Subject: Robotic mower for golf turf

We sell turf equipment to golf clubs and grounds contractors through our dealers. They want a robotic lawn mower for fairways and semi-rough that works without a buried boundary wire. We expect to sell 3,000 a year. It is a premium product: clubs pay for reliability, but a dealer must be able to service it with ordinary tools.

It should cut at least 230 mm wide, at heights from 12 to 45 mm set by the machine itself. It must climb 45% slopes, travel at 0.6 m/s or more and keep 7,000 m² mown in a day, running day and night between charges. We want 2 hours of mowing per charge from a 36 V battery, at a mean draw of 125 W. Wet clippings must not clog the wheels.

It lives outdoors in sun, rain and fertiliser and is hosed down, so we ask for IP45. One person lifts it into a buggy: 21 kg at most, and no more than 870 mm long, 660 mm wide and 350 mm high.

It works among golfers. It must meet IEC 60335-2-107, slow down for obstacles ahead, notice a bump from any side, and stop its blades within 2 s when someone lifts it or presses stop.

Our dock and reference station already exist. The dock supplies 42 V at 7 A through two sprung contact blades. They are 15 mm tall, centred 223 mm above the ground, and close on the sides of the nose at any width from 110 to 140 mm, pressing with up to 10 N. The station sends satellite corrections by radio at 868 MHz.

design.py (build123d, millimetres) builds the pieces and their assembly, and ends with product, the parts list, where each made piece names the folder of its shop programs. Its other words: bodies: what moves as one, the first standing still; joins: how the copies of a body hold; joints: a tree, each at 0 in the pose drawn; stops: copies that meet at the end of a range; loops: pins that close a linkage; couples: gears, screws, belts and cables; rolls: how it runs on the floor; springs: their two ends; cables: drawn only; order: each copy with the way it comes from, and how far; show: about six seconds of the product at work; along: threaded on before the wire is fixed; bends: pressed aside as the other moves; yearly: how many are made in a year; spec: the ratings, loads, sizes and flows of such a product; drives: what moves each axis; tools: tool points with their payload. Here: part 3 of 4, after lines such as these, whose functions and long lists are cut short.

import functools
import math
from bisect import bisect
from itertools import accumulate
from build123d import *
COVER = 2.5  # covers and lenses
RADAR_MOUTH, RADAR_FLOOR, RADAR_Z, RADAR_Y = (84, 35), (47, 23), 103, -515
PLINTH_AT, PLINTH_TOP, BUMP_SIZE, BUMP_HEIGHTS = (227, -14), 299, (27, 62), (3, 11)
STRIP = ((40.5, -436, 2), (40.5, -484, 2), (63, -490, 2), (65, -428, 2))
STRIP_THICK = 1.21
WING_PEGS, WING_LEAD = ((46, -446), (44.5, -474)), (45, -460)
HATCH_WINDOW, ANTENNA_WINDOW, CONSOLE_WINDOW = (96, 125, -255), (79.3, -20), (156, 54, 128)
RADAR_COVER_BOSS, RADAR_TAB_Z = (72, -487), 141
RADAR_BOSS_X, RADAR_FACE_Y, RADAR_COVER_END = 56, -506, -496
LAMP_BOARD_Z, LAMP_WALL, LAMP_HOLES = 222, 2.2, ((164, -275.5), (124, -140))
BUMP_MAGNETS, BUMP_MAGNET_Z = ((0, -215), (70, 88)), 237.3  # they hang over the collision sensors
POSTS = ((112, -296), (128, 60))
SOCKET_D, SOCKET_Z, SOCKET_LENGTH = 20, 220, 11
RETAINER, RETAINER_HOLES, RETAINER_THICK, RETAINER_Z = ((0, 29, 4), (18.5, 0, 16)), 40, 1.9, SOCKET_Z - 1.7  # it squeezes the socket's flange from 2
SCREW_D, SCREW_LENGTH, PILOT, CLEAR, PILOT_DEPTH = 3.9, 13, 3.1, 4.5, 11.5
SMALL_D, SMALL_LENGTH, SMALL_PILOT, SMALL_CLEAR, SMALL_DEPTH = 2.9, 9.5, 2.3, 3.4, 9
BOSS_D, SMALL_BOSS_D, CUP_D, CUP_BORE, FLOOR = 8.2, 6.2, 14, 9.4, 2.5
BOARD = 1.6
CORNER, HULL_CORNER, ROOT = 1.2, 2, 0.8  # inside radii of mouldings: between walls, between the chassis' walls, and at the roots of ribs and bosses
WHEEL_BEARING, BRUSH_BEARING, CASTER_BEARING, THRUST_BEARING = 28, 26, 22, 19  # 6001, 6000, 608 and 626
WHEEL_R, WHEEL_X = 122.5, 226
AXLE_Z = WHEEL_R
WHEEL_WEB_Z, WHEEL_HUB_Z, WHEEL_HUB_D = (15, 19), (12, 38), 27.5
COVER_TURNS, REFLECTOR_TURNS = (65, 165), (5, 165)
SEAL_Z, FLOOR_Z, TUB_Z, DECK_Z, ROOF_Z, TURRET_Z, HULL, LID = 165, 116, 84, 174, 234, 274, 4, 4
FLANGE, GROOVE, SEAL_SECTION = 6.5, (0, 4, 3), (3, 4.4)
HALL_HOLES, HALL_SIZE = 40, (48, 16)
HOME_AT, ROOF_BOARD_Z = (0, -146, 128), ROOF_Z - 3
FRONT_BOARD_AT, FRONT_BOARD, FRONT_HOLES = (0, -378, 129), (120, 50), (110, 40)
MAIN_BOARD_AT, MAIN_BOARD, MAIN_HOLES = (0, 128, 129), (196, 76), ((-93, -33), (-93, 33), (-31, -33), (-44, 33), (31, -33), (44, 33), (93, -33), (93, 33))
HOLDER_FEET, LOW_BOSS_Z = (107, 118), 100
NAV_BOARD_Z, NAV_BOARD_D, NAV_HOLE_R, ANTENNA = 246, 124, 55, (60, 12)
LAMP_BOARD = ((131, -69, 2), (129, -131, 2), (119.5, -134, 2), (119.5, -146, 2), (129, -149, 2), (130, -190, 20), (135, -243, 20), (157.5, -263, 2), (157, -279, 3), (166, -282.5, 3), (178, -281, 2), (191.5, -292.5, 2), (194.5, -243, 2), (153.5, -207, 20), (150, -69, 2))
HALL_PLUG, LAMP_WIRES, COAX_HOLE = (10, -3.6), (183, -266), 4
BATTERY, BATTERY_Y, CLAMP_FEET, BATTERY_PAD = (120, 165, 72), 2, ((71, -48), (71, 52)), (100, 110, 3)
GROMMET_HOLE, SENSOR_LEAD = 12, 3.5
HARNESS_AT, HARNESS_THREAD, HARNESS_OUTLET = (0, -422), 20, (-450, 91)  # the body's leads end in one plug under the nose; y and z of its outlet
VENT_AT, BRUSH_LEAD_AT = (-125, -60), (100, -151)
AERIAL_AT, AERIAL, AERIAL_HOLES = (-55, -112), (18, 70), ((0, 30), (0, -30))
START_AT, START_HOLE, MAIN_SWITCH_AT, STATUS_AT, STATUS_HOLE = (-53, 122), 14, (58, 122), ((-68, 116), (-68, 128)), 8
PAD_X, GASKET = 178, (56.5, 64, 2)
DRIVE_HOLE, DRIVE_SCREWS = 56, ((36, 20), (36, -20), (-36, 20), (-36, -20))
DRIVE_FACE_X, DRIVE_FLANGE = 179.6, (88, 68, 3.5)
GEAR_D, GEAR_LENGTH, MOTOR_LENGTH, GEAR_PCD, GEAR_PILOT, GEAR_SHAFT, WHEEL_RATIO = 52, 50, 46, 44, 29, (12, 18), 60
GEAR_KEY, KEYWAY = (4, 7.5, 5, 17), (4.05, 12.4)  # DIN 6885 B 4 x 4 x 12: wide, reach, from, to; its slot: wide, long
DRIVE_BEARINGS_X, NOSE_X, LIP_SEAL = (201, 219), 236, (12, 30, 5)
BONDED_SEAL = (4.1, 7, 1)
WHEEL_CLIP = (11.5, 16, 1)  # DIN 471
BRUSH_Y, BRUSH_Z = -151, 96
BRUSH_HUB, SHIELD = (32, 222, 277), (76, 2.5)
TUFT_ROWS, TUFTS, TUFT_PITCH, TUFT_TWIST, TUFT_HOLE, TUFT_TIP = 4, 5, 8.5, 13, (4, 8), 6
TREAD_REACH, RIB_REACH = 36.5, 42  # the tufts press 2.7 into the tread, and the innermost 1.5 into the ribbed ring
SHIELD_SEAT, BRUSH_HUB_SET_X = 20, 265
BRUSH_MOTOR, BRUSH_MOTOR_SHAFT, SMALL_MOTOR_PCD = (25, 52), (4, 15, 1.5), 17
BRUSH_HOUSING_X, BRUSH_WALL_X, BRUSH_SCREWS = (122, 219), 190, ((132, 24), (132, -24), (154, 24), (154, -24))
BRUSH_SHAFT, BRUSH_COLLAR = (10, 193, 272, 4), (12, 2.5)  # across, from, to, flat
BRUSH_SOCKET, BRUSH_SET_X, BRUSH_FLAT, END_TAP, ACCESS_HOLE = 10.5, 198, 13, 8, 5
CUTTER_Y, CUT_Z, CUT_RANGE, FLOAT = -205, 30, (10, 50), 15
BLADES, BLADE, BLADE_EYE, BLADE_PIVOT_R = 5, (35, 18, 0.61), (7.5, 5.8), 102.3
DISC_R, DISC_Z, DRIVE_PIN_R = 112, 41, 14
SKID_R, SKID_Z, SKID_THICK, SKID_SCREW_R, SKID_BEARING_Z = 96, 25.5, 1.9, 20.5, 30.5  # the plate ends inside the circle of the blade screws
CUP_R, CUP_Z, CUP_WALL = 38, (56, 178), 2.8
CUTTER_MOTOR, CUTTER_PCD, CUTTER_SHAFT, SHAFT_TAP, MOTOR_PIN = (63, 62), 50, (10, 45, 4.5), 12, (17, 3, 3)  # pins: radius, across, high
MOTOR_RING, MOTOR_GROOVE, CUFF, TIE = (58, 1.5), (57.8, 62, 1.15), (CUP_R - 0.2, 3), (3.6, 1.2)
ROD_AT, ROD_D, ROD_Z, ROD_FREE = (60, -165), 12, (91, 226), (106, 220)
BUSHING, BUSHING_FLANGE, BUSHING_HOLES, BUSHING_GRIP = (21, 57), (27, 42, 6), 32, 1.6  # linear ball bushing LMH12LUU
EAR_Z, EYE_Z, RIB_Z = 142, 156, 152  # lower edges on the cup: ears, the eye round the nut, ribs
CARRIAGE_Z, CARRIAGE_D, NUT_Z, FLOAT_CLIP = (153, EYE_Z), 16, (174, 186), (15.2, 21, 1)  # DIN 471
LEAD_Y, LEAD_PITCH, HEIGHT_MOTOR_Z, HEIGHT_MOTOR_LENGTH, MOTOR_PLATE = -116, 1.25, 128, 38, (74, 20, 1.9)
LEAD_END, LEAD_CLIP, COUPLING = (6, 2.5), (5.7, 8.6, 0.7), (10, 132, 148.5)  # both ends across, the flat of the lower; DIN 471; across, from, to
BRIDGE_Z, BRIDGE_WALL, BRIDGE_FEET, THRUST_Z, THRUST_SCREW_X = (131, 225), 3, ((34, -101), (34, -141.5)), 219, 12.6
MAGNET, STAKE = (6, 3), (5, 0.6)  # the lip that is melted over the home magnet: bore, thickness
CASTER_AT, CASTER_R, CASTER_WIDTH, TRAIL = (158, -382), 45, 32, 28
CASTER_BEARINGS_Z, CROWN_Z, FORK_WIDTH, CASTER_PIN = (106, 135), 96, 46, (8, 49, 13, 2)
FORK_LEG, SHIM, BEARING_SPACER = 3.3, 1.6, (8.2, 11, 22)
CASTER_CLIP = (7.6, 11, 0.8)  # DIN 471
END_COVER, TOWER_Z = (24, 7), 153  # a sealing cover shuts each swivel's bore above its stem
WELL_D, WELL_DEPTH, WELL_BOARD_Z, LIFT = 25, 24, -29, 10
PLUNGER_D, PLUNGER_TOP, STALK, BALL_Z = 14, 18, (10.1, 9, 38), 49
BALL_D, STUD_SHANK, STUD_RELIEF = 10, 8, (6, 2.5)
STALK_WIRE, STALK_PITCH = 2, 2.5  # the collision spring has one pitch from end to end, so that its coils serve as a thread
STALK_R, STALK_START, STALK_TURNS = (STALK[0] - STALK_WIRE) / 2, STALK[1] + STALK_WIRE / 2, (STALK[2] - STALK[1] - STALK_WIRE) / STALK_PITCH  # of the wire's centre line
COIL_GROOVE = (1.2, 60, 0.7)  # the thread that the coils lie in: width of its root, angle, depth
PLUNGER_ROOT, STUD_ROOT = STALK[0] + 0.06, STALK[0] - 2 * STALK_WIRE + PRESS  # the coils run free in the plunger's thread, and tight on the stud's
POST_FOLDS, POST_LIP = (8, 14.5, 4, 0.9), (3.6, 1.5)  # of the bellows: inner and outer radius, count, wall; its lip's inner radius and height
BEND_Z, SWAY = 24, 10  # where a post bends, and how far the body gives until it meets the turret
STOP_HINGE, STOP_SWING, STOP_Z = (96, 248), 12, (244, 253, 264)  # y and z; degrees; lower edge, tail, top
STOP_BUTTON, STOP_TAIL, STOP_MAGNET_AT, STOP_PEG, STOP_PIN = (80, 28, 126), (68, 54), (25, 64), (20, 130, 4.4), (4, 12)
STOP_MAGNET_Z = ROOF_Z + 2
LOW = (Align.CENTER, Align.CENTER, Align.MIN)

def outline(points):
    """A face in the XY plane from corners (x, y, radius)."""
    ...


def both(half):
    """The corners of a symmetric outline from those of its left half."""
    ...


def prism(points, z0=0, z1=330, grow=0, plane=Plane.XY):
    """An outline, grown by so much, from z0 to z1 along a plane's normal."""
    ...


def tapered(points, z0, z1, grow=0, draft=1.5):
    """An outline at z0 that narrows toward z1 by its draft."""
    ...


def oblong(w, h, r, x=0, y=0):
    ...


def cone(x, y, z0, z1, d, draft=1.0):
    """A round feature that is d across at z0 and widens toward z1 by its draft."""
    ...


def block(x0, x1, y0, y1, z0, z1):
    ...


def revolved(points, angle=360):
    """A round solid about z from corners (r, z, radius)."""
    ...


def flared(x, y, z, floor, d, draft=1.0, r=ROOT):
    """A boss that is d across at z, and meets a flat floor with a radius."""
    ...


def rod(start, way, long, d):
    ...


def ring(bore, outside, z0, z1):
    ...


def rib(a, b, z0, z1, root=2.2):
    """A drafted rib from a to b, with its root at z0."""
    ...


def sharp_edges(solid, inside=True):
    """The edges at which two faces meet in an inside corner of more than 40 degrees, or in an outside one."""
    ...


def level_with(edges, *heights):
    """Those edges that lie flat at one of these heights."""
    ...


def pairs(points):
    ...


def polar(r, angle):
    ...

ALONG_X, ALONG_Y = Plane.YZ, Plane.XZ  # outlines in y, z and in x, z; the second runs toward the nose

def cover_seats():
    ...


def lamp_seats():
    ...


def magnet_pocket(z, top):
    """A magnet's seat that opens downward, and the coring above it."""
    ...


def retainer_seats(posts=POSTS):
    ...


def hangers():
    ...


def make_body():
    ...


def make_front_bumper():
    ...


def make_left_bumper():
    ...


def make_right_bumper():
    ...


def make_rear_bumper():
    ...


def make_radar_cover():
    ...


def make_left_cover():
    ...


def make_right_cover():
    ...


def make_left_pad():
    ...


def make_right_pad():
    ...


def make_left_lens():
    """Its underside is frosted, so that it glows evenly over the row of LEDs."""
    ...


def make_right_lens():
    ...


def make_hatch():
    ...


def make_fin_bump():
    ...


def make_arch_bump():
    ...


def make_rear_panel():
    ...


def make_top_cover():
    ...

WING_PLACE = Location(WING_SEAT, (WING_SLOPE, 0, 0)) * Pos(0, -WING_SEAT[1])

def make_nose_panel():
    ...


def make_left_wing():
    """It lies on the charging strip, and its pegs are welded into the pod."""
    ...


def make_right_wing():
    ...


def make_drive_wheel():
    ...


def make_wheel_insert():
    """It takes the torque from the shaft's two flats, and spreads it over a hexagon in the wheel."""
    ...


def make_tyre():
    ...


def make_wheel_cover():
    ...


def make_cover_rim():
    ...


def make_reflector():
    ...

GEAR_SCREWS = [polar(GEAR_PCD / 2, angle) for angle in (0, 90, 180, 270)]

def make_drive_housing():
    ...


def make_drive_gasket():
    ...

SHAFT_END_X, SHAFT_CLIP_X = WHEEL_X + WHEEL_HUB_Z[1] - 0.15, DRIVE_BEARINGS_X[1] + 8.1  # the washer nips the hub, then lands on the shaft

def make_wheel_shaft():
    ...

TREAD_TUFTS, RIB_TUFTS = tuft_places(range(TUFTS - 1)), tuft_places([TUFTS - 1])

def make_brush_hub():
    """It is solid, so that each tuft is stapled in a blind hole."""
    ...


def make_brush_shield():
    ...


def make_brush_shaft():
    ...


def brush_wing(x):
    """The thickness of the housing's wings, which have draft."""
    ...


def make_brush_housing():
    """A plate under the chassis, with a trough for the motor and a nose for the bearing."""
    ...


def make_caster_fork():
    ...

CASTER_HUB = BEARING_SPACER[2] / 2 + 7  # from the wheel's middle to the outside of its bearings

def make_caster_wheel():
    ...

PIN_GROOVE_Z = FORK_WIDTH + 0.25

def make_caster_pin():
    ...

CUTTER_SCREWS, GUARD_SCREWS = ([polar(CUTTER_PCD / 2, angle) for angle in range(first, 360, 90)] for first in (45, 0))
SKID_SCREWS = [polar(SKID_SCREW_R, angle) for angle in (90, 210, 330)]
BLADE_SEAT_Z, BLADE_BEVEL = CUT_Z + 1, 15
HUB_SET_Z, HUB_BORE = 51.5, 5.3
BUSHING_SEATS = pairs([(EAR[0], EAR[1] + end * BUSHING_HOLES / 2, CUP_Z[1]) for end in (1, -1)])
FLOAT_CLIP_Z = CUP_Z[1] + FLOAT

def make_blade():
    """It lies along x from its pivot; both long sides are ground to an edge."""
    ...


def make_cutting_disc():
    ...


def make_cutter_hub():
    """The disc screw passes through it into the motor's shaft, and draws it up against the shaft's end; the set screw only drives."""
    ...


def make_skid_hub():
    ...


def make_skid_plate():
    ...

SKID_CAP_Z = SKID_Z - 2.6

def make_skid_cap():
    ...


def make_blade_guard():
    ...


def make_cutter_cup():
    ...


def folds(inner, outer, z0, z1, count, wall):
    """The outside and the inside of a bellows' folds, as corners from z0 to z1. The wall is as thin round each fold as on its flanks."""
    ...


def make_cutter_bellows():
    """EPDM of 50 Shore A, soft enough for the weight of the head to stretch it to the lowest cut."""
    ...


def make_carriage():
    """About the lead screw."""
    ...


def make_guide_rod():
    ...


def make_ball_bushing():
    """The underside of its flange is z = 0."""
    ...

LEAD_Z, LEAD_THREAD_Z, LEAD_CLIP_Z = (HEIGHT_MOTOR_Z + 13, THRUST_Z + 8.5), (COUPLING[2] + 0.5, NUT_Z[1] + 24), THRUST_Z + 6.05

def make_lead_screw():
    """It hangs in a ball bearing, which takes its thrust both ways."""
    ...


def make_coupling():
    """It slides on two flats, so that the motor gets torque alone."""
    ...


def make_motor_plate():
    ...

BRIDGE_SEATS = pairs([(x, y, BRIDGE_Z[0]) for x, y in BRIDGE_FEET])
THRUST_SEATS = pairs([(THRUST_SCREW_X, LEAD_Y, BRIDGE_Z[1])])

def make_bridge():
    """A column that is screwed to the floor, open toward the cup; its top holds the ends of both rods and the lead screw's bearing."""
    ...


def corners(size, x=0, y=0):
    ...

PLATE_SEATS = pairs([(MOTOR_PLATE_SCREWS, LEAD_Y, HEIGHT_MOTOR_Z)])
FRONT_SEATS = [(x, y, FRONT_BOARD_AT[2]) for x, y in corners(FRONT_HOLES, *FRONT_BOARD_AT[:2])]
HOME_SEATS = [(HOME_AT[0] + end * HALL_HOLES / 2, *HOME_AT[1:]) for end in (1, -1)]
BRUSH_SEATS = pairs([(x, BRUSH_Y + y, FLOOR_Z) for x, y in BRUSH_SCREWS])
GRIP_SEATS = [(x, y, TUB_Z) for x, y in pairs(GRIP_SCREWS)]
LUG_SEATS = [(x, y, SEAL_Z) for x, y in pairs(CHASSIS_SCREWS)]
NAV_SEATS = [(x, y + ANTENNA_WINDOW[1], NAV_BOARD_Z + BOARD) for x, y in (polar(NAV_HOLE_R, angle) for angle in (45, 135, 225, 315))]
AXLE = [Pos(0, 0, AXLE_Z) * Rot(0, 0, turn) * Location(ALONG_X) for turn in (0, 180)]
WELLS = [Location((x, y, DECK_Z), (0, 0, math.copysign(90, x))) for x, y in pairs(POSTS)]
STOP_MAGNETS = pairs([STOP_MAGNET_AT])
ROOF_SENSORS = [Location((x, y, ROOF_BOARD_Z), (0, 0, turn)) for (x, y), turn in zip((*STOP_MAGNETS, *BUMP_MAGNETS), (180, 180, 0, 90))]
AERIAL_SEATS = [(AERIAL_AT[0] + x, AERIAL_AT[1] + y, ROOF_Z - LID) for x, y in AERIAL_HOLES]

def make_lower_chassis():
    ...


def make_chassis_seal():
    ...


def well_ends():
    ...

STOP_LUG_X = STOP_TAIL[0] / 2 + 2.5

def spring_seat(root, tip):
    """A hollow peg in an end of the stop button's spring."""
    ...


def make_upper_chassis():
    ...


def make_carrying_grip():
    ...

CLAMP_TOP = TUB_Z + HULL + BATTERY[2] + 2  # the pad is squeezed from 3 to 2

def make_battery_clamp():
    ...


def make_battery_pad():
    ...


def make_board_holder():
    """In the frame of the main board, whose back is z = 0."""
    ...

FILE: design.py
# ---------------------------------------------------------------- body posts, z from the deck, and stop button, z from the ground
def coil_groove(root, way, low, top):
    """The whole turns of the collision spring's thread that reach from low to top. From its root diameter it opens outward (1) or inward (-1)."""
    (wide, angle, _), r, high = COIL_GROOVE, root / 2, STALK_WIRE / 2
    mouth = wide / 2 + high * math.tan(math.radians(angle / 2))
    section = Plane.XZ * outline(((r, -wide / 2), (r + way * high, -mouth), (r + way * high, mouth), (r, wide / 2)))
    turn = Solid.sweep(section, Edge.make_helix(STALK_PITCH, STALK_PITCH, r), is_frenet=True)
    return [Pos(0, 0, STALK_START + k * STALK_PITCH) * turn for k in range(math.floor((low - STALK_START) / STALK_PITCH), math.ceil((top - STALK_START) / STALK_PITCH))]


def plunger_blank():
    r, foot, crest = PLUNGER_D / 2, -WELL_DEPTH, PLUNGER_ROOT / 2 - COIL_GROOVE[2]
    with BuildPart() as plunger:
        add(revolved(((0, foot + MAGNET[1]), (MAGNET[0] / 2 + 0.08, foot + MAGNET[1]), (MAGNET[0] / 2 + 0.08, foot), (11.5, foot), (11.5, foot + 3), (r + 0.2, foot + 3), (r - 0.2, PLUNGER_TOP - 0.5), (r - 0.6, PLUNGER_TOP),
                      (crest + 0.9, PLUNGER_TOP), (crest, PLUNGER_TOP - 0.6), (3.9, foot + 5.5), (0, foot + 5.5))))
    return plunger.part


def make_plunger():
    with BuildPart() as plunger:
        add(plunger_blank())
        for turn in coil_groove(PLUNGER_ROOT, -1, STALK_START, PLUNGER_TOP + STALK_WIRE / 2):
            add(turn, mode=Mode.SUBTRACT)
    return plunger.part


STUD_END, STUD_CREST, BALL_FLANK = STALK[2] - STUD_SHANK, STUD_ROOT + 2 * COIL_GROOVE[2], polar(BALL_D / 2, -45)
STUD_TIP = ((STUD_ROOT / 2 - 0.4, STUD_END), (STUD_CREST / 2, STUD_END + 0.8))
STUD_NECK = ((BALL_D / 2, STALK[2] + 2.2), (3, STALK[2] + 2.8), (BALL_FLANK[0] - 1, BALL_Z + BALL_FLANK[1] - 1), (BALL_FLANK[0], BALL_Z + BALL_FLANK[1]))


def make_ball_stud():
    """Its ball and collar are those of DIN 71803, size 10; its shank screws into the collision spring up to the collar."""
    collar, r, relief = STALK[2], STUD_RELIEF[0] / 2, STALK[2] - STUD_RELIEF[1]
    with BuildPart() as stud:
        add(revolved(((0, STUD_END), *STUD_TIP, (STUD_CREST / 2, relief), (0, relief))))
        for turn in coil_groove(STUD_ROOT, 1, STUD_END - STALK_WIRE / 2, relief + STALK_WIRE / 2):
            add(turn, mode=Mode.SUBTRACT)
        with BuildSketch(Plane.XZ):
            with BuildLine():
                side = Polyline((0, BALL_Z + BALL_D / 2), (0, relief), (r, relief), (r, collar), (BALL_D / 2, collar), *STUD_NECK)
                ThreePointArc(STUD_NECK[-1], (BALL_D / 2, BALL_Z), side @ 0)
            make_face()
        revolve(axis=Axis.Z)
    return stud.part


SLEEVE_END, CAP_PILOT, CAP_COLLAR = 3 + LIFT - WELL_DEPTH, 3, (19.5, 8)


def make_post_cap():
    bore, (collar, top) = PLUNGER_D / 2 + 0.3, CAP_COLLAR
    with BuildPart() as cap:
        add(prism(((HALL_HOLES / 2 + 9, 0, 5), (0, 20.5, 16), (-HALL_HOLES / 2 - 9, 0, 5), (0, -20.5, 16)), 0, FLOOR))
        add(revolved(((0, SLEEVE_END), (bore + 1.4, SLEEVE_END), (bore + 1.55, -CAP_PILOT), (WELL_D / 2 - 0.5, -CAP_PILOT), (WELL_D / 2 - 0.15, 0.5 - CAP_PILOT), (WELL_D / 2 - 0.15, 1), (collar / 2, 1), (collar / 2 - 0.1, top), (0, top))))
        fillet(level_with(sharp_edges(cap.part), FLOOR), ROOT)
        add([cone(0, 0, top, SLEEVE_END, 2 * bore, 0.5), *[cone(x, y, 0, FLOOR, CLEAR, 0) for x, y in well_ends()]], mode=Mode.SUBTRACT)
    return cap.part


def make_post_bellows():
    """EPDM of 50 Shore A. Its lip lies on the ball stud's collar, which takes it along when the body is lifted."""
    (collar, low), high, (inner, outer, count, wall), (lip, rise) = CAP_COLLAR, STALK[2] + 2, POST_FOLDS, POST_LIP
    outside, inside = folds(inner, outer, low + 1, high - 4, count, wall)
    with BuildPart() as bellows:
        add(revolved(((collar / 2 - 0.45, FLOOR + 1.2), (collar / 2 + 0.45, FLOOR), (collar / 2 + 1.6, FLOOR), (collar / 2 + 1.6, low), (10.3, low + 1.2), *outside, (9.9, high - 3.8), (6.4, high), (5.2, high + rise - 0.3), (lip, high + rise), (lip, high + rise - wall), (4.6, high + 0.3), (4.6, high - 2), (5.6, high - 2), (8.5, high - 4), *inside,
                      (8.5, low + 1), (collar / 2 - 0.45, low))))
    return bellows.part


def make_socket():
    ball, low = DECK_Z + BALL_Z - SOCKET_Z, -2
    with BuildPart() as socket:
        add(revolved(((6, low), (12.5, low), (12.5, 0), (SOCKET_D / 2 + 0.1, 0), (SOCKET_D / 2, SOCKET_LENGTH - 1), (SOCKET_D / 2 - 1, SOCKET_LENGTH), (0, SOCKET_LENGTH), (0, ball - 3), (4, ball - 3))))
        with Locations((0, 0, ball)):
            Sphere(5, mode=Mode.SUBTRACT)
        add(revolved(((6.8, ball + 1), (8, ball + 1), (8.2, SOCKET_LENGTH), (6.6, SOCKET_LENGTH))), mode=Mode.SUBTRACT)
    return socket.part


RETAINER_OUTLINE = (*RETAINER[::-1], *[(-x, -y, r) for x, y, r in RETAINER[::-1]])
RETAINER_BORES = [(0, 0, SOCKET_D - 0.5), *[(0, end * RETAINER_HOLES / 2, SMALL_CLEAR) for end in (1, -1)]]


def make_socket_retainer():
    with BuildPart() as retainer:
        with BuildSketch():
            add(outline(RETAINER_OUTLINE))
            for x, y, d in RETAINER_BORES:
                with Locations((x, y)):
                    Circle(d / 2, mode=Mode.SUBTRACT)
        extrude(amount=RETAINER_THICK)
    return retainer.part


def make_stop_button():
    (w, long, y), (tail, front), (low, deck, top), (hinge_y, hinge_z) = STOP_BUTTON, STOP_TAIL, STOP_Z, STOP_HINGE
    (peg_x, peg_y, peg_d), swing = STOP_PEG, math.radians(STOP_SWING)
    peg_z = hinge_z + (ROOF_Z - hinge_z + (peg_y + peg_d / 2 - hinge_y) * math.sin(swing)) / math.cos(swing)  # the pegs meet the roof at the end of the swing
    face, lever = oblong(w, long, 9, 0, y), oblong(tail, y - front, 6, 0, (y + front) / 2)
    ribs = [rib((x, front), (x, y + long / 2), top - 1, low, 2) for x in (10, -10)]
    with BuildPart() as button:
        add(tapered(face, low, top, draft=3))
        fillet(button.faces().sort_by(Axis.Z)[-1].edges(), 3)
        add(tapered(lever, low, deck, draft=1))
        fillet(level_with(sharp_edges(button.part), deck), CORNER)
        add((tapered(face, low, top - COVER, -COVER, 3) + tapered(lever, low, deck - COVER, -COVER, 1)).cut(*ribs), mode=Mode.SUBTRACT)
        fillet(sharp_edges(button.part).filter_by(lambda edge: abs((edge @ 0.5).X) < tail / 2 - 1 or (edge @ 0.5).Z > deck + 1), CORNER)
        add([flared(side * peg_x, peg_y, peg_z, top - COVER, peg_d, 0.6) for side in (1, -1)] + [Pos(0, y) * spring_seat(top - 1, top - COVER - 5)])
        add([flared(u, v, ROOF_Z, deck - COVER, MAGNET[0] + 3.4, 0.6) for u, v in STOP_MAGNETS])
        add([Pos(at) * magnet_pocket(STOP_MAGNET_Z, deck - COVER) for at in STOP_MAGNETS] + [rod((side * 28, *STOP_HINGE), (side, 0, 0), 10, STOP_PIN[0] + 0.25) for side in (1, -1)], mode=Mode.SUBTRACT)
    return button.part


def make_charging_strip():
    with BuildPart() as strip:
        with BuildSketch():
            add(outline(STRIP))
            with Locations(WING_PEGS):
                Circle(SMALL_CLEAR / 2, mode=Mode.SUBTRACT)
        extrude(amount=STRIP_THICK)
    return strip.part


# ---------------------------------------------------------------- bare boards
def bare_board(size, holes):
    with BuildPart() as board:
        with BuildSketch():
            RectangleRounded(*size, 2) if len(size) == 2 else Circle(size[0] / 2)
            with Locations(holes):
                Circle(1.6, mode=Mode.SUBTRACT)
        extrude(amount=BOARD)
    return board.part


NAV_HOLES = [(x, y - ANTENNA_WINDOW[1]) for x, y, _ in NAV_SEATS]


def make_main_board():
    return bare_board(MAIN_BOARD, MAIN_HOLES)


def make_front_board():
    return bare_board(FRONT_BOARD, corners(FRONT_HOLES))


def make_navigation_board():
    with BuildPart() as board:
        add(bare_board((NAV_BOARD_D,), NAV_HOLES))
        Hole(COAX_HOLE / 2)
    return board.part


def make_hall_board():
    return bare_board(HALL_SIZE, well_ends())


def make_left_lamp_board():
    with BuildPart() as board:
        add(prism(LAMP_BOARD, 0, BOARD))
        with Locations(LAMP_HOLES):
            Hole(1.6)
    return board.part


def make_right_lamp_board():
    return mirror(make_left_lamp_board(), Plane.YZ)


# ---------------------------------------------------------------- springs, drawn at their fitted length
# wire, outside, working coils, free and fitted length
LIFT_SPRING, STOP_SPRING, BALANCE_SPRING = (1.1, 21.5, 2.5, 26, 18), (1, 12, 8, 38, STOP_Z[2] - COVER - ROOF_Z), (1.2, 21.5, 5, 36, CUP_Z[1] - FLOOR - EYE_Z)


def coil(wire, outside, coils, free, fitted):
    with BuildPart() as spring:
        Cylinder(outside / 2, fitted, align=LOW)
        Hole(outside / 2 - wire)
    return spring.part


def make_lift_spring():
    return coil(*LIFT_SPRING)


def make_stop_spring():
    return coil(*STOP_SPRING)


def make_balance_spring():
    return coil(*BALANCE_SPRING)


def make_collision_spring():
    """Right-handed, with open ends. The four posts give 6 N a mm: the body sags 3 mm on a slope of 45%, and trips its sensors at 4.5 mm."""
    with BuildPart() as spring:
        with BuildLine():
            path = Helix(STALK_PITCH, STALK_TURNS * STALK_PITCH, STALK_R, (0, 0, STALK_WIRE / 2))
        with BuildSketch(Plane(path @ 0, z_dir=path % 0)):
            Circle(STALK_WIRE / 2)
        sweep(path=path, is_frenet=True)
    return spring.part


# ---------------------------------------------------------------- bought parts
def turned(points, *cuts):
    with BuildPart() as part:
        add(revolved(points))
        for cut in cuts:
            add(cut, mode=Mode.SUBTRACT)
    return part.part


def key_socket(across, z0, z1):
    return prism([polar(across / math.sqrt(3), 60 * k) for k in range(6)], z0, z1)


def tapping_screw(d, long, head, high):
    return turned(((0, -long), (0.1 * d, -long), (d / 2, 0.8 * d - long), (d / 2, 0), (head / 2, 0), (head / 2, 0.58 * high), (head / 3, high), (0, high)), key_socket(0.75 * d, high / 2, high))


def machine_screw(d, long, head, high):
    return turned(((0, -long), (0.39 * d, -long), (d / 2, 0.12 * d - long), (d / 2, 0), (head / 2, 0), (head / 2, 0.2 * high), (0.4 * head, 0.62 * high), (0.25 * head, high), (0, high)), key_socket(0.6 * d, 0.4 * high, high))


def set_screw(d, long):
    return turned(((0, -long), (0.39 * d, -long), (d / 2, 0.12 * d - long), (d / 2, 0), (0, 0)), key_socket(d / 2, -0.39 * long, 0))

def washer(bore, outside, thick):
    with BuildPart() as part:
        Cylinder(outside / 2, thick, align=LOW)
        Hole(bore / 2)
    return part.part


def clip(groove, outside, thick, gap):
    return turned(((groove / 2, 0), (outside / 2, 0), (outside / 2, thick), (groove / 2, thick)), block(0, outside, -gap / 2, gap / 2, 0, thick))


def make_screw():
    return tapping_screw(SCREW_D, SCREW_LENGTH, 7.4, 3.24)


def make_small_screw():
    return tapping_screw(SMALL_D, SMALL_LENGTH, 5.5, 2.41)


def make_cap_screw():
    return turned(((0, -11.8), (0.3, -11.8), (1.5, -9.4), (1.5, -1.4), (2.9, 0), (0, 0)), key_socket(2, -1.2, 0))


def make_blade_screw():
    return turned(((0, -6), (1.6, -6), (2, -5.5), (2, 0), (2.75, 0), (2.75, 1.2), (4.25, 1.2), (4.25, 2.3), (3.2, 3), (0, 3)), key_socket(2.5, 1.6, 3))


def make_insert():
    return turned(((2, -6), (2.5, -6), (2.5, 0), (2, 0)))


def make_dowel():
    return turned(((0, 0), (1.6, 0), (2, 0.4), (2, 5.6), (1.6, 6), (0, 6)))


def make_magnet():
    d, thick = MAGNET
    return turned(((0, 0), (d / 2, 0), (d / 2, thick), (0, thick)))


def round_seal(bore, cord):
    with BuildPart() as seal:
        Torus((bore + cord) / 2, cord / 2)
    return seal.part


def make_cable_tie():
    (wide, thick), r = TIE, sum(CUFF) - 0.3
    with BuildPart() as tie:
        add([ring(2 * r, 2 * (r + thick), 0, wide), block(-3, 3, r + thick / 2, r + 4.5, 0, wide)])
    return tie.part


def make_lip_seal():
    bore, outside, wide = LIP_SEAL
    return turned(((outside / 2 + 0.1, 0), (outside / 2 + 0.1, wide), (bore / 2 + 1.5, wide), (bore / 2 - 0.15, 1.8), (bore / 2 + 0.8, 0.6), (bore / 2 + 2, 0.6), (bore / 2 + 2.6, wide - 1.4), (outside / 2 - 1.4, wide - 1.4), (outside / 2 - 1.4, 0)))


def make_tuft(reach):
    (d, deep), tip = TUFT_HOLE, reach - BRUSH_HUB[0] / 2
    return turned(((0, -deep), (d / 2, -deep), (d / 2, 1), (TUFT_TIP / 2, tip), (0, tip)))


def make_grommet():
    r = GROMMET_HOLE / 2
    return turned(((1.5, -2), (r + 2.5, -2, 1), (r + 2.5, 0), (r + 0.6, 0), (r + 0.6, HULL), (r + 1.3, HULL), (r - 0.6, HULL + 2), (1.5, HULL + 2)))


def make_end_cover():
    r, high = END_COVER[0] / 2 + 0.12, END_COVER[1]
    return turned(((r - 1.8, 0), (r - 0.6, 0), (r, 0.8), (r, high), (0, high), (0, high - 1.8), (r - 1.8, high - 1.8)))


def make_harness_socket():
    """Its sealing flange lies under the floor, on z = 0."""
    r = HARNESS_THREAD / 2
    return turned(((0, -11), (r, -11), (r, -3), (r + 3, -3), (r + 3, 0), (r, 0), (r, HULL + 8), (0, HULL + 8)))


def make_harness_nut():
    with BuildPart() as nut:
        add(key_socket(HARNESS_THREAD + 4, 0, 4))
        Hole(HARNESS_THREAD / 2)
    return nut.part


def make_harness_plug():
    """In the frame of its socket."""
    r, y, z = HARNESS_THREAD / 2, HARNESS_OUTLET[0] - HARNESS_AT[1], HARNESS_OUTLET[1] - FLOOR_Z
    with BuildPart() as plug_:
        add(revolved(((0, -11), (r, -11), (r, -3.5), (r + 2.5, -3.5), (r + 2.5, -16), (r + 1, -16), (r + 1, z - 6, 3), (0, z - 6))))
        add(prism(oblong(21, 8, 3, 0, z), 0, -y, plane=ALONG_Y))
    return plug_.part


def make_aerial():
    return bare_board(AERIAL, AERIAL_HOLES)


def make_stop_pin():
    r, long = STOP_PIN[0] / 2, STOP_PIN[1]
    return turned(((0, 0), (r - 0.4, 0), (r, 0.4), (r, long - 0.6), (r - 0.6, long), (0, long)))


def make_vent():
    r = GROMMET_HOLE / 2
    return turned(((3.5, -LID - 3), (r - 0.5, -LID - 3), (r + 0.4, -LID - 0.5), (r + 0.4, -LID), (r, -LID), (r, 0), (r + 2.5, 0), (r + 2.5, 4, 1.5), (0, 4), (0, 2), (3.5, 2)))


def panel_fitting(hole, deep, high):
    """A sealed button or lamp that snaps into the lid."""
    r = hole / 2
    return turned(((0, -deep), (r - 1, -deep), (r - 1, -LID - 4), (r + 0.4, -LID - 0.4), (r + 0.4, -LID), (r, -LID), (r, 0), (r + 1.5, 0), (r + 1.5, 2, 0.6), (r - 1.5, 2), (r - 1.5, high, high / 3), (0, high)))


def make_main_switch():
    with BuildPart() as switch:
        add([block(-9.5, 9.5, -6.35, 6.35, -11, 0), block(-11.5, 11.5, -8.5, 8.5, 0, 2), block(-3.9, 3.9, -2.4, 2.4, -17.1, -11)])
        add(prism(both(((9.5, -9), (10, -LID - 0.4), (10, -LID))), -3, 3, plane=ALONG_Y))
        add(prism(((-8, 2), (8, 2), (8.3, 5.1), (-8.3, 2.2)), -5, 5, plane=ALONG_Y))
    return switch.part


def make_battery():
    with BuildPart() as battery:
        Box(*BATTERY, align=LOW)
        fillet(battery.edges(), 4)
    return battery.part


def make_antenna():
    d, high = ANTENNA
    return turned(((0, 0), (d / 2, 0), (d / 2, high / 2), (d / 2 - 8, high / 2), (d / 2 - 8, high, 1), (0, high)))


RADAR = (96, 40, 16, 2)  # case, and its two ears


def make_radar():
    """Its antennas look along -z."""
    w, h, deep, ear = RADAR
    with BuildPart() as radar:
        add([prism(oblong(w, h, 5), 0, deep), prism(oblong(2 * RADAR_BOSS_X + 12, 14, 5), 0, ear)])
        add([cone(side * RADAR_BOSS_X, 0, 0, ear, SMALL_CLEAR, 0) for side in (1, -1)], mode=Mode.SUBTRACT)
    return radar.part


# Motors stand with their front face on z = 0 and their shaft along +z.
GEAR_TAP, CUTTER_TAP, SMALL_TAP, CUTTER_TIP = 8.5, 8.5, 5, CUP_Z[0] + 3 - CUTTER_SHAFT[1]
SMALL_MOTOR_SCREWS = [(side * SMALL_MOTOR_PCD / 2, 0) for side in (1, -1)]


def flat(z0, z1, at):
    return block(-9, 9, at, 9, z0, z1)


def make_wheel_reducer():
    r, back, shaft = GEAR_D / 2, -GEAR_LENGTH, GEAR_SHAFT[0] / 2 + 0.04
    return turned(((shaft, 2.5), (GEAR_PILOT / 2, 2.5), (GEAR_PILOT / 2, 0), (r, 0, 0.6), (r, back, 0.6), (3.04, back), (3.04, back + 5), (20, back + 5), (20, -14), (shaft, -14)), [cone(x, y, 0, -GEAR_TAP, 4, 0) for x, y in GEAR_SCREWS])


def make_wheel_carrier():
    (d, long), (wide, reach, z0, z1) = GEAR_SHAFT, GEAR_KEY
    with BuildPart() as carrier:
        add(revolved(((0, long), (d / 2, long, 0.5), (d / 2, -14.2), (19, -14.2), (19, 7 - GEAR_LENGTH), (4, 7 - GEAR_LENGTH), (4, 17 - GEAR_LENGTH), (0, 17 - GEAR_LENGTH))))
        add(block(-wide / 2, wide / 2, 0, reach, z0, z1))
    return carrier.part


def make_wheel_stator():
    front, back = -GEAR_LENGTH, -GEAR_LENGTH - MOTOR_LENGTH
    return turned(((3.04, front), (23, front), (23, back, 3), (0, back), (0, back + 2), (3.04, back + 2), (3.04, back + 10), (12.5, back + 10), (12.5, front - 5), (3.04, front - 5)))


def make_wheel_rotor():
    front, back = -GEAR_LENGTH, -GEAR_LENGTH - MOTOR_LENGTH
    return turned(((0, front + 16), (3, front + 16), (3, front - 5.2), (12, front - 5.2), (12, back + 10.2), (3, back + 10.2), (3, back + 3), (0, back + 3)))


def make_cutter_stator():
    (d, long), shaft = CUTTER_MOTOR, CUTTER_SHAFT[0] / 2 + 0.04
    return turned(((shaft, 2.5), (11, 2.5), (11, 0), (d / 2, 0, 0.6), (d / 2, -long, 4), (0, -long), (0, 2 - long), (shaft, 2 - long), (shaft, 14 - long), (16.5, 14 - long), (16.5, -12), (shaft, -12)),
                  [cone(x, y, 0, -CUTTER_TAP, 4, 0) for x, y in CUTTER_SCREWS + GUARD_SCREWS], [cone(side * MOTOR_PIN[0], 0, 0, -4, MOTOR_PIN[1] + 0.2, 0) for side in (1, -1)])


def make_cutter_rotor():
    (_, long), (d, _, at), tip = CUTTER_MOTOR, CUTTER_SHAFT, CUTTER_TIP
    return turned(((0, tip), (d / 2, tip, 0.5), (d / 2, -12.2), (16, -12.2), (16, 14.2 - long), (d / 2, 14.2 - long), (d / 2, 3 - long), (0, 3 - long)), flat(4, tip, at), cone(0, 0, tip, tip - SHAFT_TAP, 5, 0))


def small_motor(long):
    r, shaft = BRUSH_MOTOR[0] / 2, BRUSH_MOTOR_SHAFT[0] / 2 + 0.03
    return turned(((shaft, 2), (3.5, 2), (3.5, 0), (r, 0), (r, -20), (r - 0.3, -20), (r - 0.3, -long, 1), (0, -long), (0, -13), (5.5, -13), (5.5, -8), (shaft, -8)), [cone(x, y, 0, -SMALL_TAP, 3, 0) for x, y in SMALL_MOTOR_SCREWS])


def small_output(long):
    d, _, at = BRUSH_MOTOR_SHAFT
    return turned(((0, long), (d / 2, long, 0.3), (d / 2, -8.1), (5, -8.1), (5, -12.9), (0, -12.9)), flat(4, long, at))


# ---------------------------------------------------------------- places
OVER = Rot(180, 0, 0)
CUTTER = Pos(0, CUTTER_Y)
WHEELS = [axle * Pos(0, 0, WHEEL_X) for axle in AXLE]
WHEEL_COVERS = [wheel * Rot(0, 0, turn) for wheel, turn in zip(WHEELS, COVER_TURNS)]
GEARS = [axle * Pos(0, 0, DRIVE_FACE_X) for axle in AXLE]
BRUSHES = [Pos(0, BRUSH_Y, BRUSH_Z - AXLE_Z) * axle for axle in AXLE]
SPINDLES = [brush * Rot(0, 0, 180) for brush in BRUSHES]
BRUSH_MOTORS = [spindle * Pos(0, 0, BRUSH_WALL_X - FLOOR) for spindle in SPINDLES]
CASTERS = [Pos(x, y) for x, y in pairs([CASTER_AT])]
CASTER_AXLES = [caster * Pos(0, TRAIL, CASTER_R) * Location(ALONG_X) for caster in CASTERS]
CASTER_PINS = [caster * Pos(0, 0, CROWN_Z) for caster in CASTERS] + [axle * Pos(0, 0, -FORK_WIDTH / 2) for axle in CASTER_AXLES]
CASTER_BEARINGS = [caster * Pos(0, 0, z) for caster in CASTERS for z in CASTER_BEARINGS_Z] + [axle * Pos(0, 0, z) for axle in CASTER_AXLES for z in (-CASTER_HUB, CASTER_HUB - 7)]
DRIVE_BEARINGS = [axle * Pos(0, 0, x) for axle in AXLE for x in DRIVE_BEARINGS_X] + [CUTTER * Pos(0, 0, SKID_BEARING_Z)]
RODS = [Pos(at) for at in pairs([ROD_AT])]
LEAD_AXIS, HARNESS = Pos(0, LEAD_Y), Pos(*HARNESS_AT, FLOOR_Z)
STOP_PINS = [Location(Plane((side * (STOP_LUG_X + 2.5), *STOP_HINGE), z_dir=(-side, 0, 0))) for side in (1, -1)]
HEIGHT_MOTOR = Pos(0, LEAD_Y, HEIGHT_MOTOR_Z)
CUTTER_FACE = CUTTER * Pos(0, 0, CUP_Z[0] + 3) * Rot(0, 180, 0)
PIVOTS = [CUTTER * Rot(0, 0, 360 / BLADES * k) * Pos(BLADE_PIVOT_R, 0) for k in range(BLADES)]
MAGNETS = [*[well * Pos(0, 0, -WELL_DEPTH) for well in WELLS], *[Pos(x, y, STOP_MAGNET_Z) for x, y in STOP_MAGNETS], *[Pos(x, y, BUMP_MAGNET_Z) for x, y in BUMP_MAGNETS], Pos(*HOME_AT[:2], CARRIAGE_Z[0] + STAKE[1])]
MAIN = Pos(MAIN_BOARD_AT) * Location(ALONG_Y)
HALLS = [well * Pos(0, 0, WELL_BOARD_Z) * OVER for well in WELLS] + [sensor * OVER for sensor in ROOF_SENSORS] + [Pos(HOME_AT)]
LAMPS = Pos(0, 0, LAMP_BOARD_Z - BOARD)
NAVIGATION = Pos(0, ANTENNA_WINDOW[1], NAV_BOARD_Z + BOARD) * OVER
RADAR_PLACE = Pos(0, RADAR_FACE_Y, RADAR_Z) * Rot(-90, 0, 0)
SIDEWAYS = Rot(-90, 0, 0)  # a set screw that points along -y


def from_above(points, grip=FLOOR):
    return [Pos(x, y, z + grip) for x, y, z in points]


def from_below(points, grip=FLOOR):
    return [Pos(x, y, z - grip) * OVER for x, y, z in points]


SCREWS = {
    "chassis": from_above(LUG_SEATS),
    "drives": [gear * Pos(x, y, DRIVE_FLANGE[2]) for gear in GEARS for x, y in DRIVE_SCREWS],
    "brushes": [from_below([at], brush_wing(abs(at[0])))[0] for at in BRUSH_SEATS],
    "clamp": from_above([(x, y, LOW_BOSS_Z) for x, y in pairs(CLAMP_FEET)]),
    "holder": from_above([(x, y, LOW_BOSS_Z) for x, y in pairs([HOLDER_FEET])]),
    "grip": from_below(GRIP_SEATS),
    "caps": [well * Pos(x, y, FLOOR) for well in WELLS for x, y in well_ends()],
    "bridge": from_above(BRIDGE_SEATS, BRIDGE_WALL),
    "bushings": [CUTTER * place for place in from_above(BUSHING_SEATS, BUSHING_GRIP)],
    "covers": from_below(pairs(cover_seats())),
    "bumpers": from_below(pairs(hangers())),
    "tabs": from_below(pairs([(*RADAR_COVER_BOSS, RADAR_TAB_Z)]))}
SMALL_SCREWS = {
    "main": [MAIN * Pos(x, y, BOARD) for x, y in MAIN_HOLES],
    "front": from_above(FRONT_SEATS, BOARD),
    "navigation": from_below(NAV_SEATS, BOARD),
    "sensors": [hall * Pos(x, y, BOARD) for hall in HALLS[:-1] for x, y in well_ends()],
    "aerial": from_below(AERIAL_SEATS, BOARD),
    "home": from_above(HOME_SEATS, BOARD),
    "plate": from_above(PLATE_SEATS, MOTOR_PLATE[2]),
    "thrust": from_above(THRUST_SEATS, 0.8),
    "retainers": from_below(retainer_seats(pairs(POSTS)), RETAINER_THICK),
    "lamps": from_below(pairs(lamp_seats()), BOARD),
    "radar": [RADAR_PLACE * Pos(side * RADAR_BOSS_X, 0, RADAR[3]) for side in (1, -1)]}

if __name__ == "__main__":
    screw, small_screw, tuft, long_tuft, magnet = make_screw(), make_small_screw(), make_tuft(TREAD_REACH), make_tuft(RIB_REACH), make_magnet()
    wheel, tyre, wheel_cover, cover_rim, reflector = make_drive_wheel(), make_tyre(), make_wheel_cover(), make_cover_rim(), make_reflector()
    drive_housing, drive_gasket, wheel_shaft = make_drive_housing(), make_drive_gasket(), make_wheel_shaft()
    reducer, carrier, stator, rotor = make_wheel_reducer(), make_wheel_carrier(), make_wheel_stator(), make_wheel_rotor()
    gear_screw, wheel_screw, wheel_washer, bonded_seal = machine_screw(4, 10, 7.6, 2.2), machine_screw(6, 16, 10.5, 3.3), washer(6.4, 18, 1.6), washer(*BONDED_SEAL)
    lip_seal, circlip, small_circlip, shim = make_lip_seal(), clip(*WHEEL_CLIP, 1.5), clip(*CASTER_CLIP, 1.2), washer(8.1, 12, SHIM)
    large_inner, large_outer, small_inner, small_outer = washer(12, 17.1, 8), washer(17.7, 28, 8), washer(8, 12.5, 7), washer(13.1, 22, 7)
    brush_inner, brush_outer = washer(10, 15.1, 8), washer(15.7, 26, 8)
    brush_housing, brush_shaft, brush_hub, brush_motor, brush_output = make_brush_housing(), make_brush_shaft(), make_brush_hub(), small_motor(BRUSH_MOTOR[1]), small_output(BRUSH_MOTOR_SHAFT[1])
    motor_screw, small_set_screw, end_screw, guard_screw = machine_screw(3, 6, 5.6, 2.4), set_screw(3, 4), machine_screw(4, 8, 7.6, 2.2), machine_screw(4, 12, 7.6, 2.2)
    fork, caster_wheel, caster_pin, spacer = make_caster_fork(), make_caster_wheel(), make_caster_pin(), washer(*BEARING_SPACER)
    guide_rod, ball_bushing, small_washer, hub_set_screw = make_guide_rod(), make_ball_bushing(), washer(3.2, 9, 0.8), set_screw(4, 6)
    wheel_insert, brush_shield, end_cover, stop_pin = make_wheel_insert(), make_brush_shield(), make_end_cover(), make_stop_pin()
    blade, blade_screw, insert_nut, dowel, cap_screw = make_blade(), make_blade_screw(), make_insert(), make_dowel(), make_cap_screw()
    plunger, post_cap, post_bellows, socket, o_ring = make_plunger(), make_post_cap(), make_post_bellows(), make_socket(), round_seal(WELL_D, 2)
    lift_spring, collision_spring, ball_stud = make_lift_spring(), make_collision_spring(), make_ball_stud()
    hall_board, status_lamp, cable_grommet = make_hall_board(), panel_fitting(STATUS_HOLE, 12, 4), make_grommet()
    arch_bump, strip, retainer = make_arch_bump(), make_charging_strip(), make_socket_retainer()
    assembly = Compound(children=[
        make_lower_chassis(),  # Lower chassis-1
        make_upper_chassis(),  # Upper chassis-1
        Pos(0, 0, SEAL_Z - (GROOVE[2] + SEAL_SECTION[1]) / 2) * make_chassis_seal(),  # Chassis seal-1
        *[place * screw for use in SCREWS.values() for place in use],  # Screw
        *[place * small_screw for use in SMALL_SCREWS.values() for place in use],  # Small screw
        *[Pos(x, y, FLOOR_Z) * cable_grommet for x, y in pairs([BRUSH_LEAD_AT])],  # Grommet
        HARNESS * make_harness_socket(),  # Harness socket-1
        HARNESS * Pos(0, 0, HULL) * make_harness_nut(),  # Harness socket nut-1
        HARNESS * make_harness_plug(),  # Harness plug-1
        Pos(*VENT_AT, DECK_Z) * make_vent(),  # Membrane vent-1
        Pos(0, BATTERY_Y, TUB_Z + HULL) * make_battery(),  # Battery-1
        Pos(0, BATTERY_Y, CLAMP_TOP - 2.5) * make_battery_pad(),  # Battery pad-1
        make_battery_clamp(),  # Battery clamp-1
        make_carrying_grip(),  # Carrying grip-1
        MAIN * make_board_holder(),  # Board holder-1
        MAIN * make_main_board(),  # Main board-1
        Pos(FRONT_BOARD_AT) * make_front_board(),  # Front board-1
        NAVIGATION * make_navigation_board(),  # Navigation board-1
        NAVIGATION * OVER * make_antenna(),  # Satellite antenna-1
        Pos(*AERIAL_AT, ROOF_Z - LID - BOARD) * make_aerial(),  # Radio antenna-1
        *[place * hall_board for place in HALLS],  # Hall board
        Pos(*START_AT, ROOF_Z) * panel_fitting(START_HOLE, 16, 6),  # Start button-1
        Pos(*MAIN_SWITCH_AT, ROOF_Z) * make_main_switch(),  # Main switch-1
        *[Pos(x, y, ROOF_Z) * status_lamp for x, y in STATUS_AT],  # Status lamp
        *[axle * drive_housing for axle in AXLE],  # Drive housing
        *[axle * Pos(0, 0, PAD_X - 0.2) * drive_gasket for axle in AXLE],  # Drive gasket
        *[gear * reducer for gear in GEARS],  # Wheel reducer
        *[gear * carrier for gear in GEARS],  # Planet carrier
        *[gear * stator for gear in GEARS],  # Wheel motor stator
        *[gear * rotor for gear in GEARS],  # Wheel motor rotor
        *[gear * Pos(x, y, DRIVE_FLANGE[2]) * bonded_seal for gear in GEARS for x, y in GEAR_SCREWS],  # Bonded seal
        *[gear * Pos(x, y, DRIVE_FLANGE[2] + BONDED_SEAL[2]) * gear_screw for gear in GEARS for x, y in GEAR_SCREWS],  # Reducer screw with thread lock
        *[axle * wheel_shaft for axle in AXLE],  # Wheel shaft
        *[place * large_inner for place in DRIVE_BEARINGS],  # Inner ring 6001 2RS
        *[place * large_outer for place in DRIVE_BEARINGS],  # Outer ring 6001 2RS
        *[axle * Pos(0, 0, SHAFT_CLIP_X) * circlip for axle in AXLE],  # Circlip
        *[axle * Pos(0, 0, NOSE_X - LIP_SEAL[2] - 0.5) * lip_seal for axle in AXLE],  # Lip seal
        *[place * wheel for place in WHEELS],  # Drive wheel
        *[place * wheel_insert for place in WHEELS],  # Wheel insert
        *[place * tyre for place in WHEELS],  # Tyre
        *[place * Pos(0, 0, WHEEL_HUB_Z[1]) * wheel_washer for place in WHEELS],  # Wheel washer
        *[place * Pos(0, 0, WHEEL_HUB_Z[1] + 1.6) * wheel_screw for place in WHEELS],  # Wheel screw with thread lock
        *[place * wheel_cover for place in WHEEL_COVERS],  # Wheel cover
        *[place * cover_rim for place in WHEEL_COVERS],  # Cover rim
        *[place * Rot(0, 0, turn) * reflector for place, turn in zip(WHEELS, REFLECTOR_TURNS)],  # Reflector
        *[brush * brush_housing for brush in BRUSHES],  # Brush housing
        *[place * brush_motor for place in BRUSH_MOTORS],  # Brush motor
        *[place * brush_output for place in BRUSH_MOTORS],  # Brush motor shaft
        *[brush * Pos(0, 0, BRUSH_HOUSING_X[1] - 8) * brush_inner for brush in BRUSHES],  # Inner ring 6000 2RS
        *[brush * Pos(0, 0, BRUSH_HOUSING_X[1] - 8) * brush_outer for brush in BRUSHES],  # Outer ring 6000 2RS
        *[spindle * brush_shaft for spindle in SPINDLES],  # Brush shaft
        *[spindle * brush_hub for spindle in SPINDLES],  # Brush hub
        *[spindle * brush_shield for spindle in SPINDLES],  # Brush shield
        *[spindle * place * tuft for spindle in SPINDLES for place in TREAD_TUFTS],  # Bristle tuft
        *[spindle * place * long_tuft for spindle in SPINDLES for place in RIB_TUFTS],  # Long bristle tuft
        *[place * Pos(x, y, grip) * motor_screw for place, grip in zip((*BRUSH_MOTORS, HEIGHT_MOTOR), (FLOOR, FLOOR, MOTOR_PLATE[2])) for x, y in SMALL_MOTOR_SCREWS],  # Motor screw with thread lock
        *[spindle * Pos(0, BRUSH_MOTOR_SHAFT[2] + 4, BRUSH_SET_X) * SIDEWAYS * small_set_screw for spindle in SPINDLES],  # Small set screw with thread lock
        *[brush * Pos(0, 0, BRUSH_SHAFT[2] + FLOOR) * end_screw for brush in BRUSHES],  # End screw with thread lock
        *[caster * fork for caster in CASTERS],  # Caster fork
        *[axle * caster_wheel for axle in CASTER_AXLES],  # Caster wheel
        *[place * caster_pin for place in CASTER_PINS],  # Caster pin
        *[place * Pos(0, 0, PIN_GROOVE_Z) * small_circlip for place in CASTER_PINS],  # Small circlip
        *[place * small_inner for place in CASTER_BEARINGS],  # Inner ring 608 2RS
        *[place * small_outer for place in CASTER_BEARINGS],  # Outer ring 608 2RS
        *[axle * Pos(0, 0, z) * shim for axle in CASTER_AXLES for z in (-CASTER_HUB - SHIM, CASTER_HUB)],  # Spacer ring
        *[place * Pos(0, 0, 7) * spacer for place in CASTER_BEARINGS[::2]],  # Bearing spacer
        *[caster * Pos(0, 0, TOWER_Z - END_COVER[1]) * end_cover for caster in CASTERS],  # End cover
        *[place * guide_rod for place in RODS],  # Guide rod
        *[place * Pos(0, 0, CUP_Z[1]) * ball_bushing for place in RODS],  # Linear ball bushing
        make_bridge(),  # Bridge-1
        LEAD_AXIS * Pos(0, 0, THRUST_Z) * washer(6, 10.2, 6),  # Inner ring 626 2RS-1
        LEAD_AXIS * Pos(0, 0, THRUST_Z) * washer(10.8, THRUST_BEARING, 6),  # Outer ring 626 2RS-1
        *[Pos(at) * small_washer for at in THRUST_SEATS],  # Bearing washer

        LEAD_AXIS * Pos(0, 0, LEAD_CLIP_Z) * clip(*LEAD_CLIP, 1),  # Lead screw circlip-1
        HEIGHT_MOTOR * make_motor_plate(),  # Motor plate-1
        HEIGHT_MOTOR * small_motor(HEIGHT_MOTOR_LENGTH),  # Height motor-1
        HEIGHT_MOTOR * small_output(12),  # Height motor shaft-1
        LEAD_AXIS * make_coupling(),  # Coupling-1
        LEAD_AXIS * make_lead_screw(),  # Lead screw-1
        LEAD_AXIS * make_carriage(),  # Carriage-1
        LEAD_AXIS * Pos(0, 0, FLOAT_CLIP_Z) * clip(*FLOAT_CLIP, 2),  # Float circlip-1
        LEAD_AXIS * Pos(0, 0, EYE_Z) * make_balance_spring(),  # Balance spring-1
        *[place * magnet for place in MAGNETS],  # Magnet
        CUTTER * make_cutter_cup(),  # Cutter cup-1
        CUTTER * make_cutter_bellows(),  # Cutter bellows-1
        CUTTER * Pos(0, 0, CUP_Z[0] + 0.7) * make_cable_tie(),  # Cable tie-1
        CUTTER_FACE * Pos(0, 0, MOTOR_GROOVE[2] / 2) * round_seal(*MOTOR_RING),  # Motor O-ring-1
        CUTTER_FACE * make_cutter_stator(),  # Cutter motor stator-1
        CUTTER_FACE * make_cutter_rotor(),  # Cutter motor rotor-1
        CUTTER * make_blade_guard(),  # Blade guard-1
        *[CUTTER * Pos(x, y, CUP_Z[0]) * OVER * gear_screw for x, y in CUTTER_SCREWS],  # Cutter motor screw with thread lock
        *[CUTTER * Pos(x, y, CUP_Z[0] - FLOOR) * OVER * guard_screw for x, y in GUARD_SCREWS],  # Guard screw with thread lock
        CUTTER * make_cutter_hub(),  # Cutter hub-1
        *[place * SIDEWAYS * hub_set_screw for place in (*[spindle * Pos(0, BRUSH_SHAFT[3] + 6, BRUSH_HUB_SET_X) for spindle in SPINDLES], CUTTER * Pos(0, CUTTER_SHAFT[2] + 6, HUB_SET_Z))],  # Hub set screw with thread lock
        *[CUTTER * Pos(side * DRIVE_PIN_R, 0, DISC_Z + 0.5) * dowel for side in (1, -1)],  # Drive pin
        CUTTER * make_cutting_disc(),  # Cutting disc-1
        *[place * Pos(0, 0, BLADE_SEAT_Z) * OVER * insert_nut for place in PIVOTS],  # Insert
        *[place * Pos(0, 0, BLADE_SEAT_Z) * OVER * blade_screw for place in PIVOTS],  # Blade screw
        *[place * Pos(0, 0, CUT_Z) * blade for place in PIVOTS],  # Blade
        CUTTER * make_skid_hub(),  # Skid hub-1
        CUTTER * Pos(0, 0, SKID_BEARING_Z - 1.2) * washer(5.3, 15, 1.2),  # Disc washer-1
        CUTTER * Pos(0, 0, SKID_BEARING_Z - 1.2) * OVER * machine_screw(5, 25, 9.5, 2.75),  # Disc screw with thread lock-1
        CUTTER * Pos(0, 0, SKID_Z) * make_skid_plate(),  # Skid plate-1
        CUTTER * make_skid_cap(),  # Skid cap-1
        *[CUTTER * Pos(x, y, SKID_CAP_Z + 0.2) * OVER * cap_screw for x, y in SKID_SCREWS],  # Cap screw
        *[well * plunger for well in WELLS],  # Plunger
        *[well * post_cap for well in WELLS],  # Post cap
        *[well * Pos(0, 0, -0.75) * o_ring for well in WELLS],  # O-ring
        *[well * Pos(0, 0, 3 - WELL_DEPTH) * lift_spring for well in WELLS],  # Lift spring
        *[well * Pos(0, 0, STALK[1]) * collision_spring for well in WELLS],  # Collision spring
        *[well * ball_stud for well in WELLS],  # Ball stud
        *[well * post_bellows for well in WELLS],  # Post bellows
        Pos(0, STOP_BUTTON[2], ROOF_Z) * make_stop_spring(),  # Stop spring-1
        make_stop_button(),  # Stop button-1
        *[place * stop_pin for place in STOP_PINS],  # Hinge pin
        make_body(),  # Body-1
        *[Pos(x, y, SOCKET_Z) * socket for x, y in pairs(POSTS)],  # Socket
        *[Pos(x, y, RETAINER_Z - RETAINER_THICK) * retainer for x, y in pairs(POSTS)],  # Socket retainer
        make_front_bumper(),  # Front bumper-1
        make_left_bumper(),  # Left bumper-1
        make_right_bumper(),  # Right bumper-1
        make_rear_bumper(),  # Rear bumper-1
        make_radar_cover(),  # Radar cover-1
        RADAR_PLACE * make_radar(),  # Radar-1
        make_nose_panel(),  # Nose panel-1
        *[WING_PLACE * turn * strip for turn in (Location(), Pos(0, 0, STRIP_THICK) * Rot(0, 180, 0))],  # Charging strip
        WING_PLACE * make_left_wing(),  # Left wing-1
        WING_PLACE * make_right_wing(),  # Right wing-1
        make_left_cover(),  # Left cover-1
        make_right_cover(),  # Right cover-1
        make_left_pad(),  # Left pad-1
        make_right_pad(),  # Right pad-1
        make_left_lens(),  # Left lens-1
        make_right_lens(),  # Right lens-1
        LAMPS * make_left_lamp_board(),  # Left lamp board-1
        LAMPS * make_right_lamp_board(),  # Right lamp board-1
        make_hatch(),  # Hatch-1
        make_fin_bump(),  # Fin bump-1
        make_rear_panel(),  # Rear panel-1
        make_top_cover(),  # Top cover-1
        *[Pos(x, y, PLINTH_TOP) * arch_bump for x, y in pairs([PLINTH_AT])],  # Arch bump
    ])


# ---------------------------------------------------------------- product
def copies(name, first, last=None):
    return [f"{name}-{k}" for k in range(first, (last or first) + 1)]


def each(number, *names):
    return [f"{name}-{number}" for name in names]


def used(name, uses, use):
    """The copies of a screw that serve one use."""
    before = sum(len(places) for places in list(uses.values())[:list(uses).index(use)])
    return copies(name, before + 1, before + len(uses[use]))


def screws(use):
    return used("Screw", SCREWS, use)


def small_screws(use):
    return used("Small screw", SMALL_SCREWS, use)


def made(material, finish, *names, **more):
    return {name: {"folder": name.lower().replace(" ", "_"), "material": material, "finish": finish, **more} for name in names}


def thread(male, d, pitch, start, end):
    return {"male": male, "d": d, "pitch": pitch, "from": list(start), "to": list(end)}


def tapped(points, d, pitch, deep):
    return [thread(False, d, pitch, (x, y, 0), (x, y, -deep)) for x, y in points]


def put(names, way, travel=60):
    return {"put": [names] if isinstance(names, str) else list(names), "from": list(way), "travel": travel}


def screwed_down(name, at, lead):
    return {**put(name, UP, 20), "lead": lead, "at": [*at, DECK_Z]}


def group(name, first, *steps):
    return {"group": name, "steps": [{"put": [first] if isinstance(first, str) else first}, *steps]}


def joint(name, kind, on, moves, at, axis, **more):
    return {"name": name, "type": kind, "on": on, "moves": moves, "at": [round(v, 2) for v in at], "axis": list(axis), **more}


UP, DOWN, FORE, AFT, ACROSS = (0, 0, 1), (0, 0, -1), (0, -1, 0), (0, 1, 0), (1, 0, 0)
SIDES, BODY_POSTS = ((1, "left", 1), (2, "right", -1)), list(enumerate(pairs(POSTS), 1))
LEAN = round(math.degrees(math.asin(SWAY / (BALL_Z - BEND_Z))), 1)
GREY, BLACK, ORANGE, SLATE = "#66676c plastic", "#2a2b2f plastic", "#f2661c plastic", "#3c3e45 plastic"
WHEEL_MOTOR = "planetary gearbox 52 mm 60:1, keyed 12 mm shaft, with brushless motor 36 V 45 W 3400 rpm and Hall encoder"
CUTTER_DRIVE = "brushless motor 63 mm 36 V 80 W 2500 rpm with Hall encoder, aluminium frame, shaft seal and 10 mm shaft tapped M5"
BRUSH_DRIVE = "sealed DC gear motor 25 mm 12 V 3 W 300 rpm, with suppression capacitors"
HEIGHT_DRIVE = "DC gear motor 25 mm 12 V 2 W 200 rpm with Hall encoder and suppression capacitors"

PIECES = {
    **made("ASA", GREY, "Body", "Nose panel", "Radar cover", "Top cover", "Rear panel", "Left wing", "Right wing"),
    **made("ASA", ORANGE, "Left cover", "Right cover", "Hatch", "Reflector"),
    **made("ASA", BLACK, "Front bumper", "Left bumper", "Right bumper", "Rear bumper"),
    **made("ASA", SLATE, "Wheel cover"),
    **made("ASA", "#b4b7bd plastic", "Cover rim"),
    **made("ASA", "#c8281e plastic", "Stop button"),
    **made("PC", "clear", "Left lens", "Right lens"),
    **made("rubber EPDM", "#3c3e45 rubber", "Left pad", "Right pad"),
    **made("rubber EPDM", "#2a2b2f rubber", "Fin bump", "Arch bump", "Socket", "Drive gasket", "Cutter bellows", "Post bellows"),
    **made("TPU", "#2a2b2f rubber", "Tyre"),
    **made("foam", "black foam", "Battery pad", "Chassis seal"),  # closed-cell EPDM
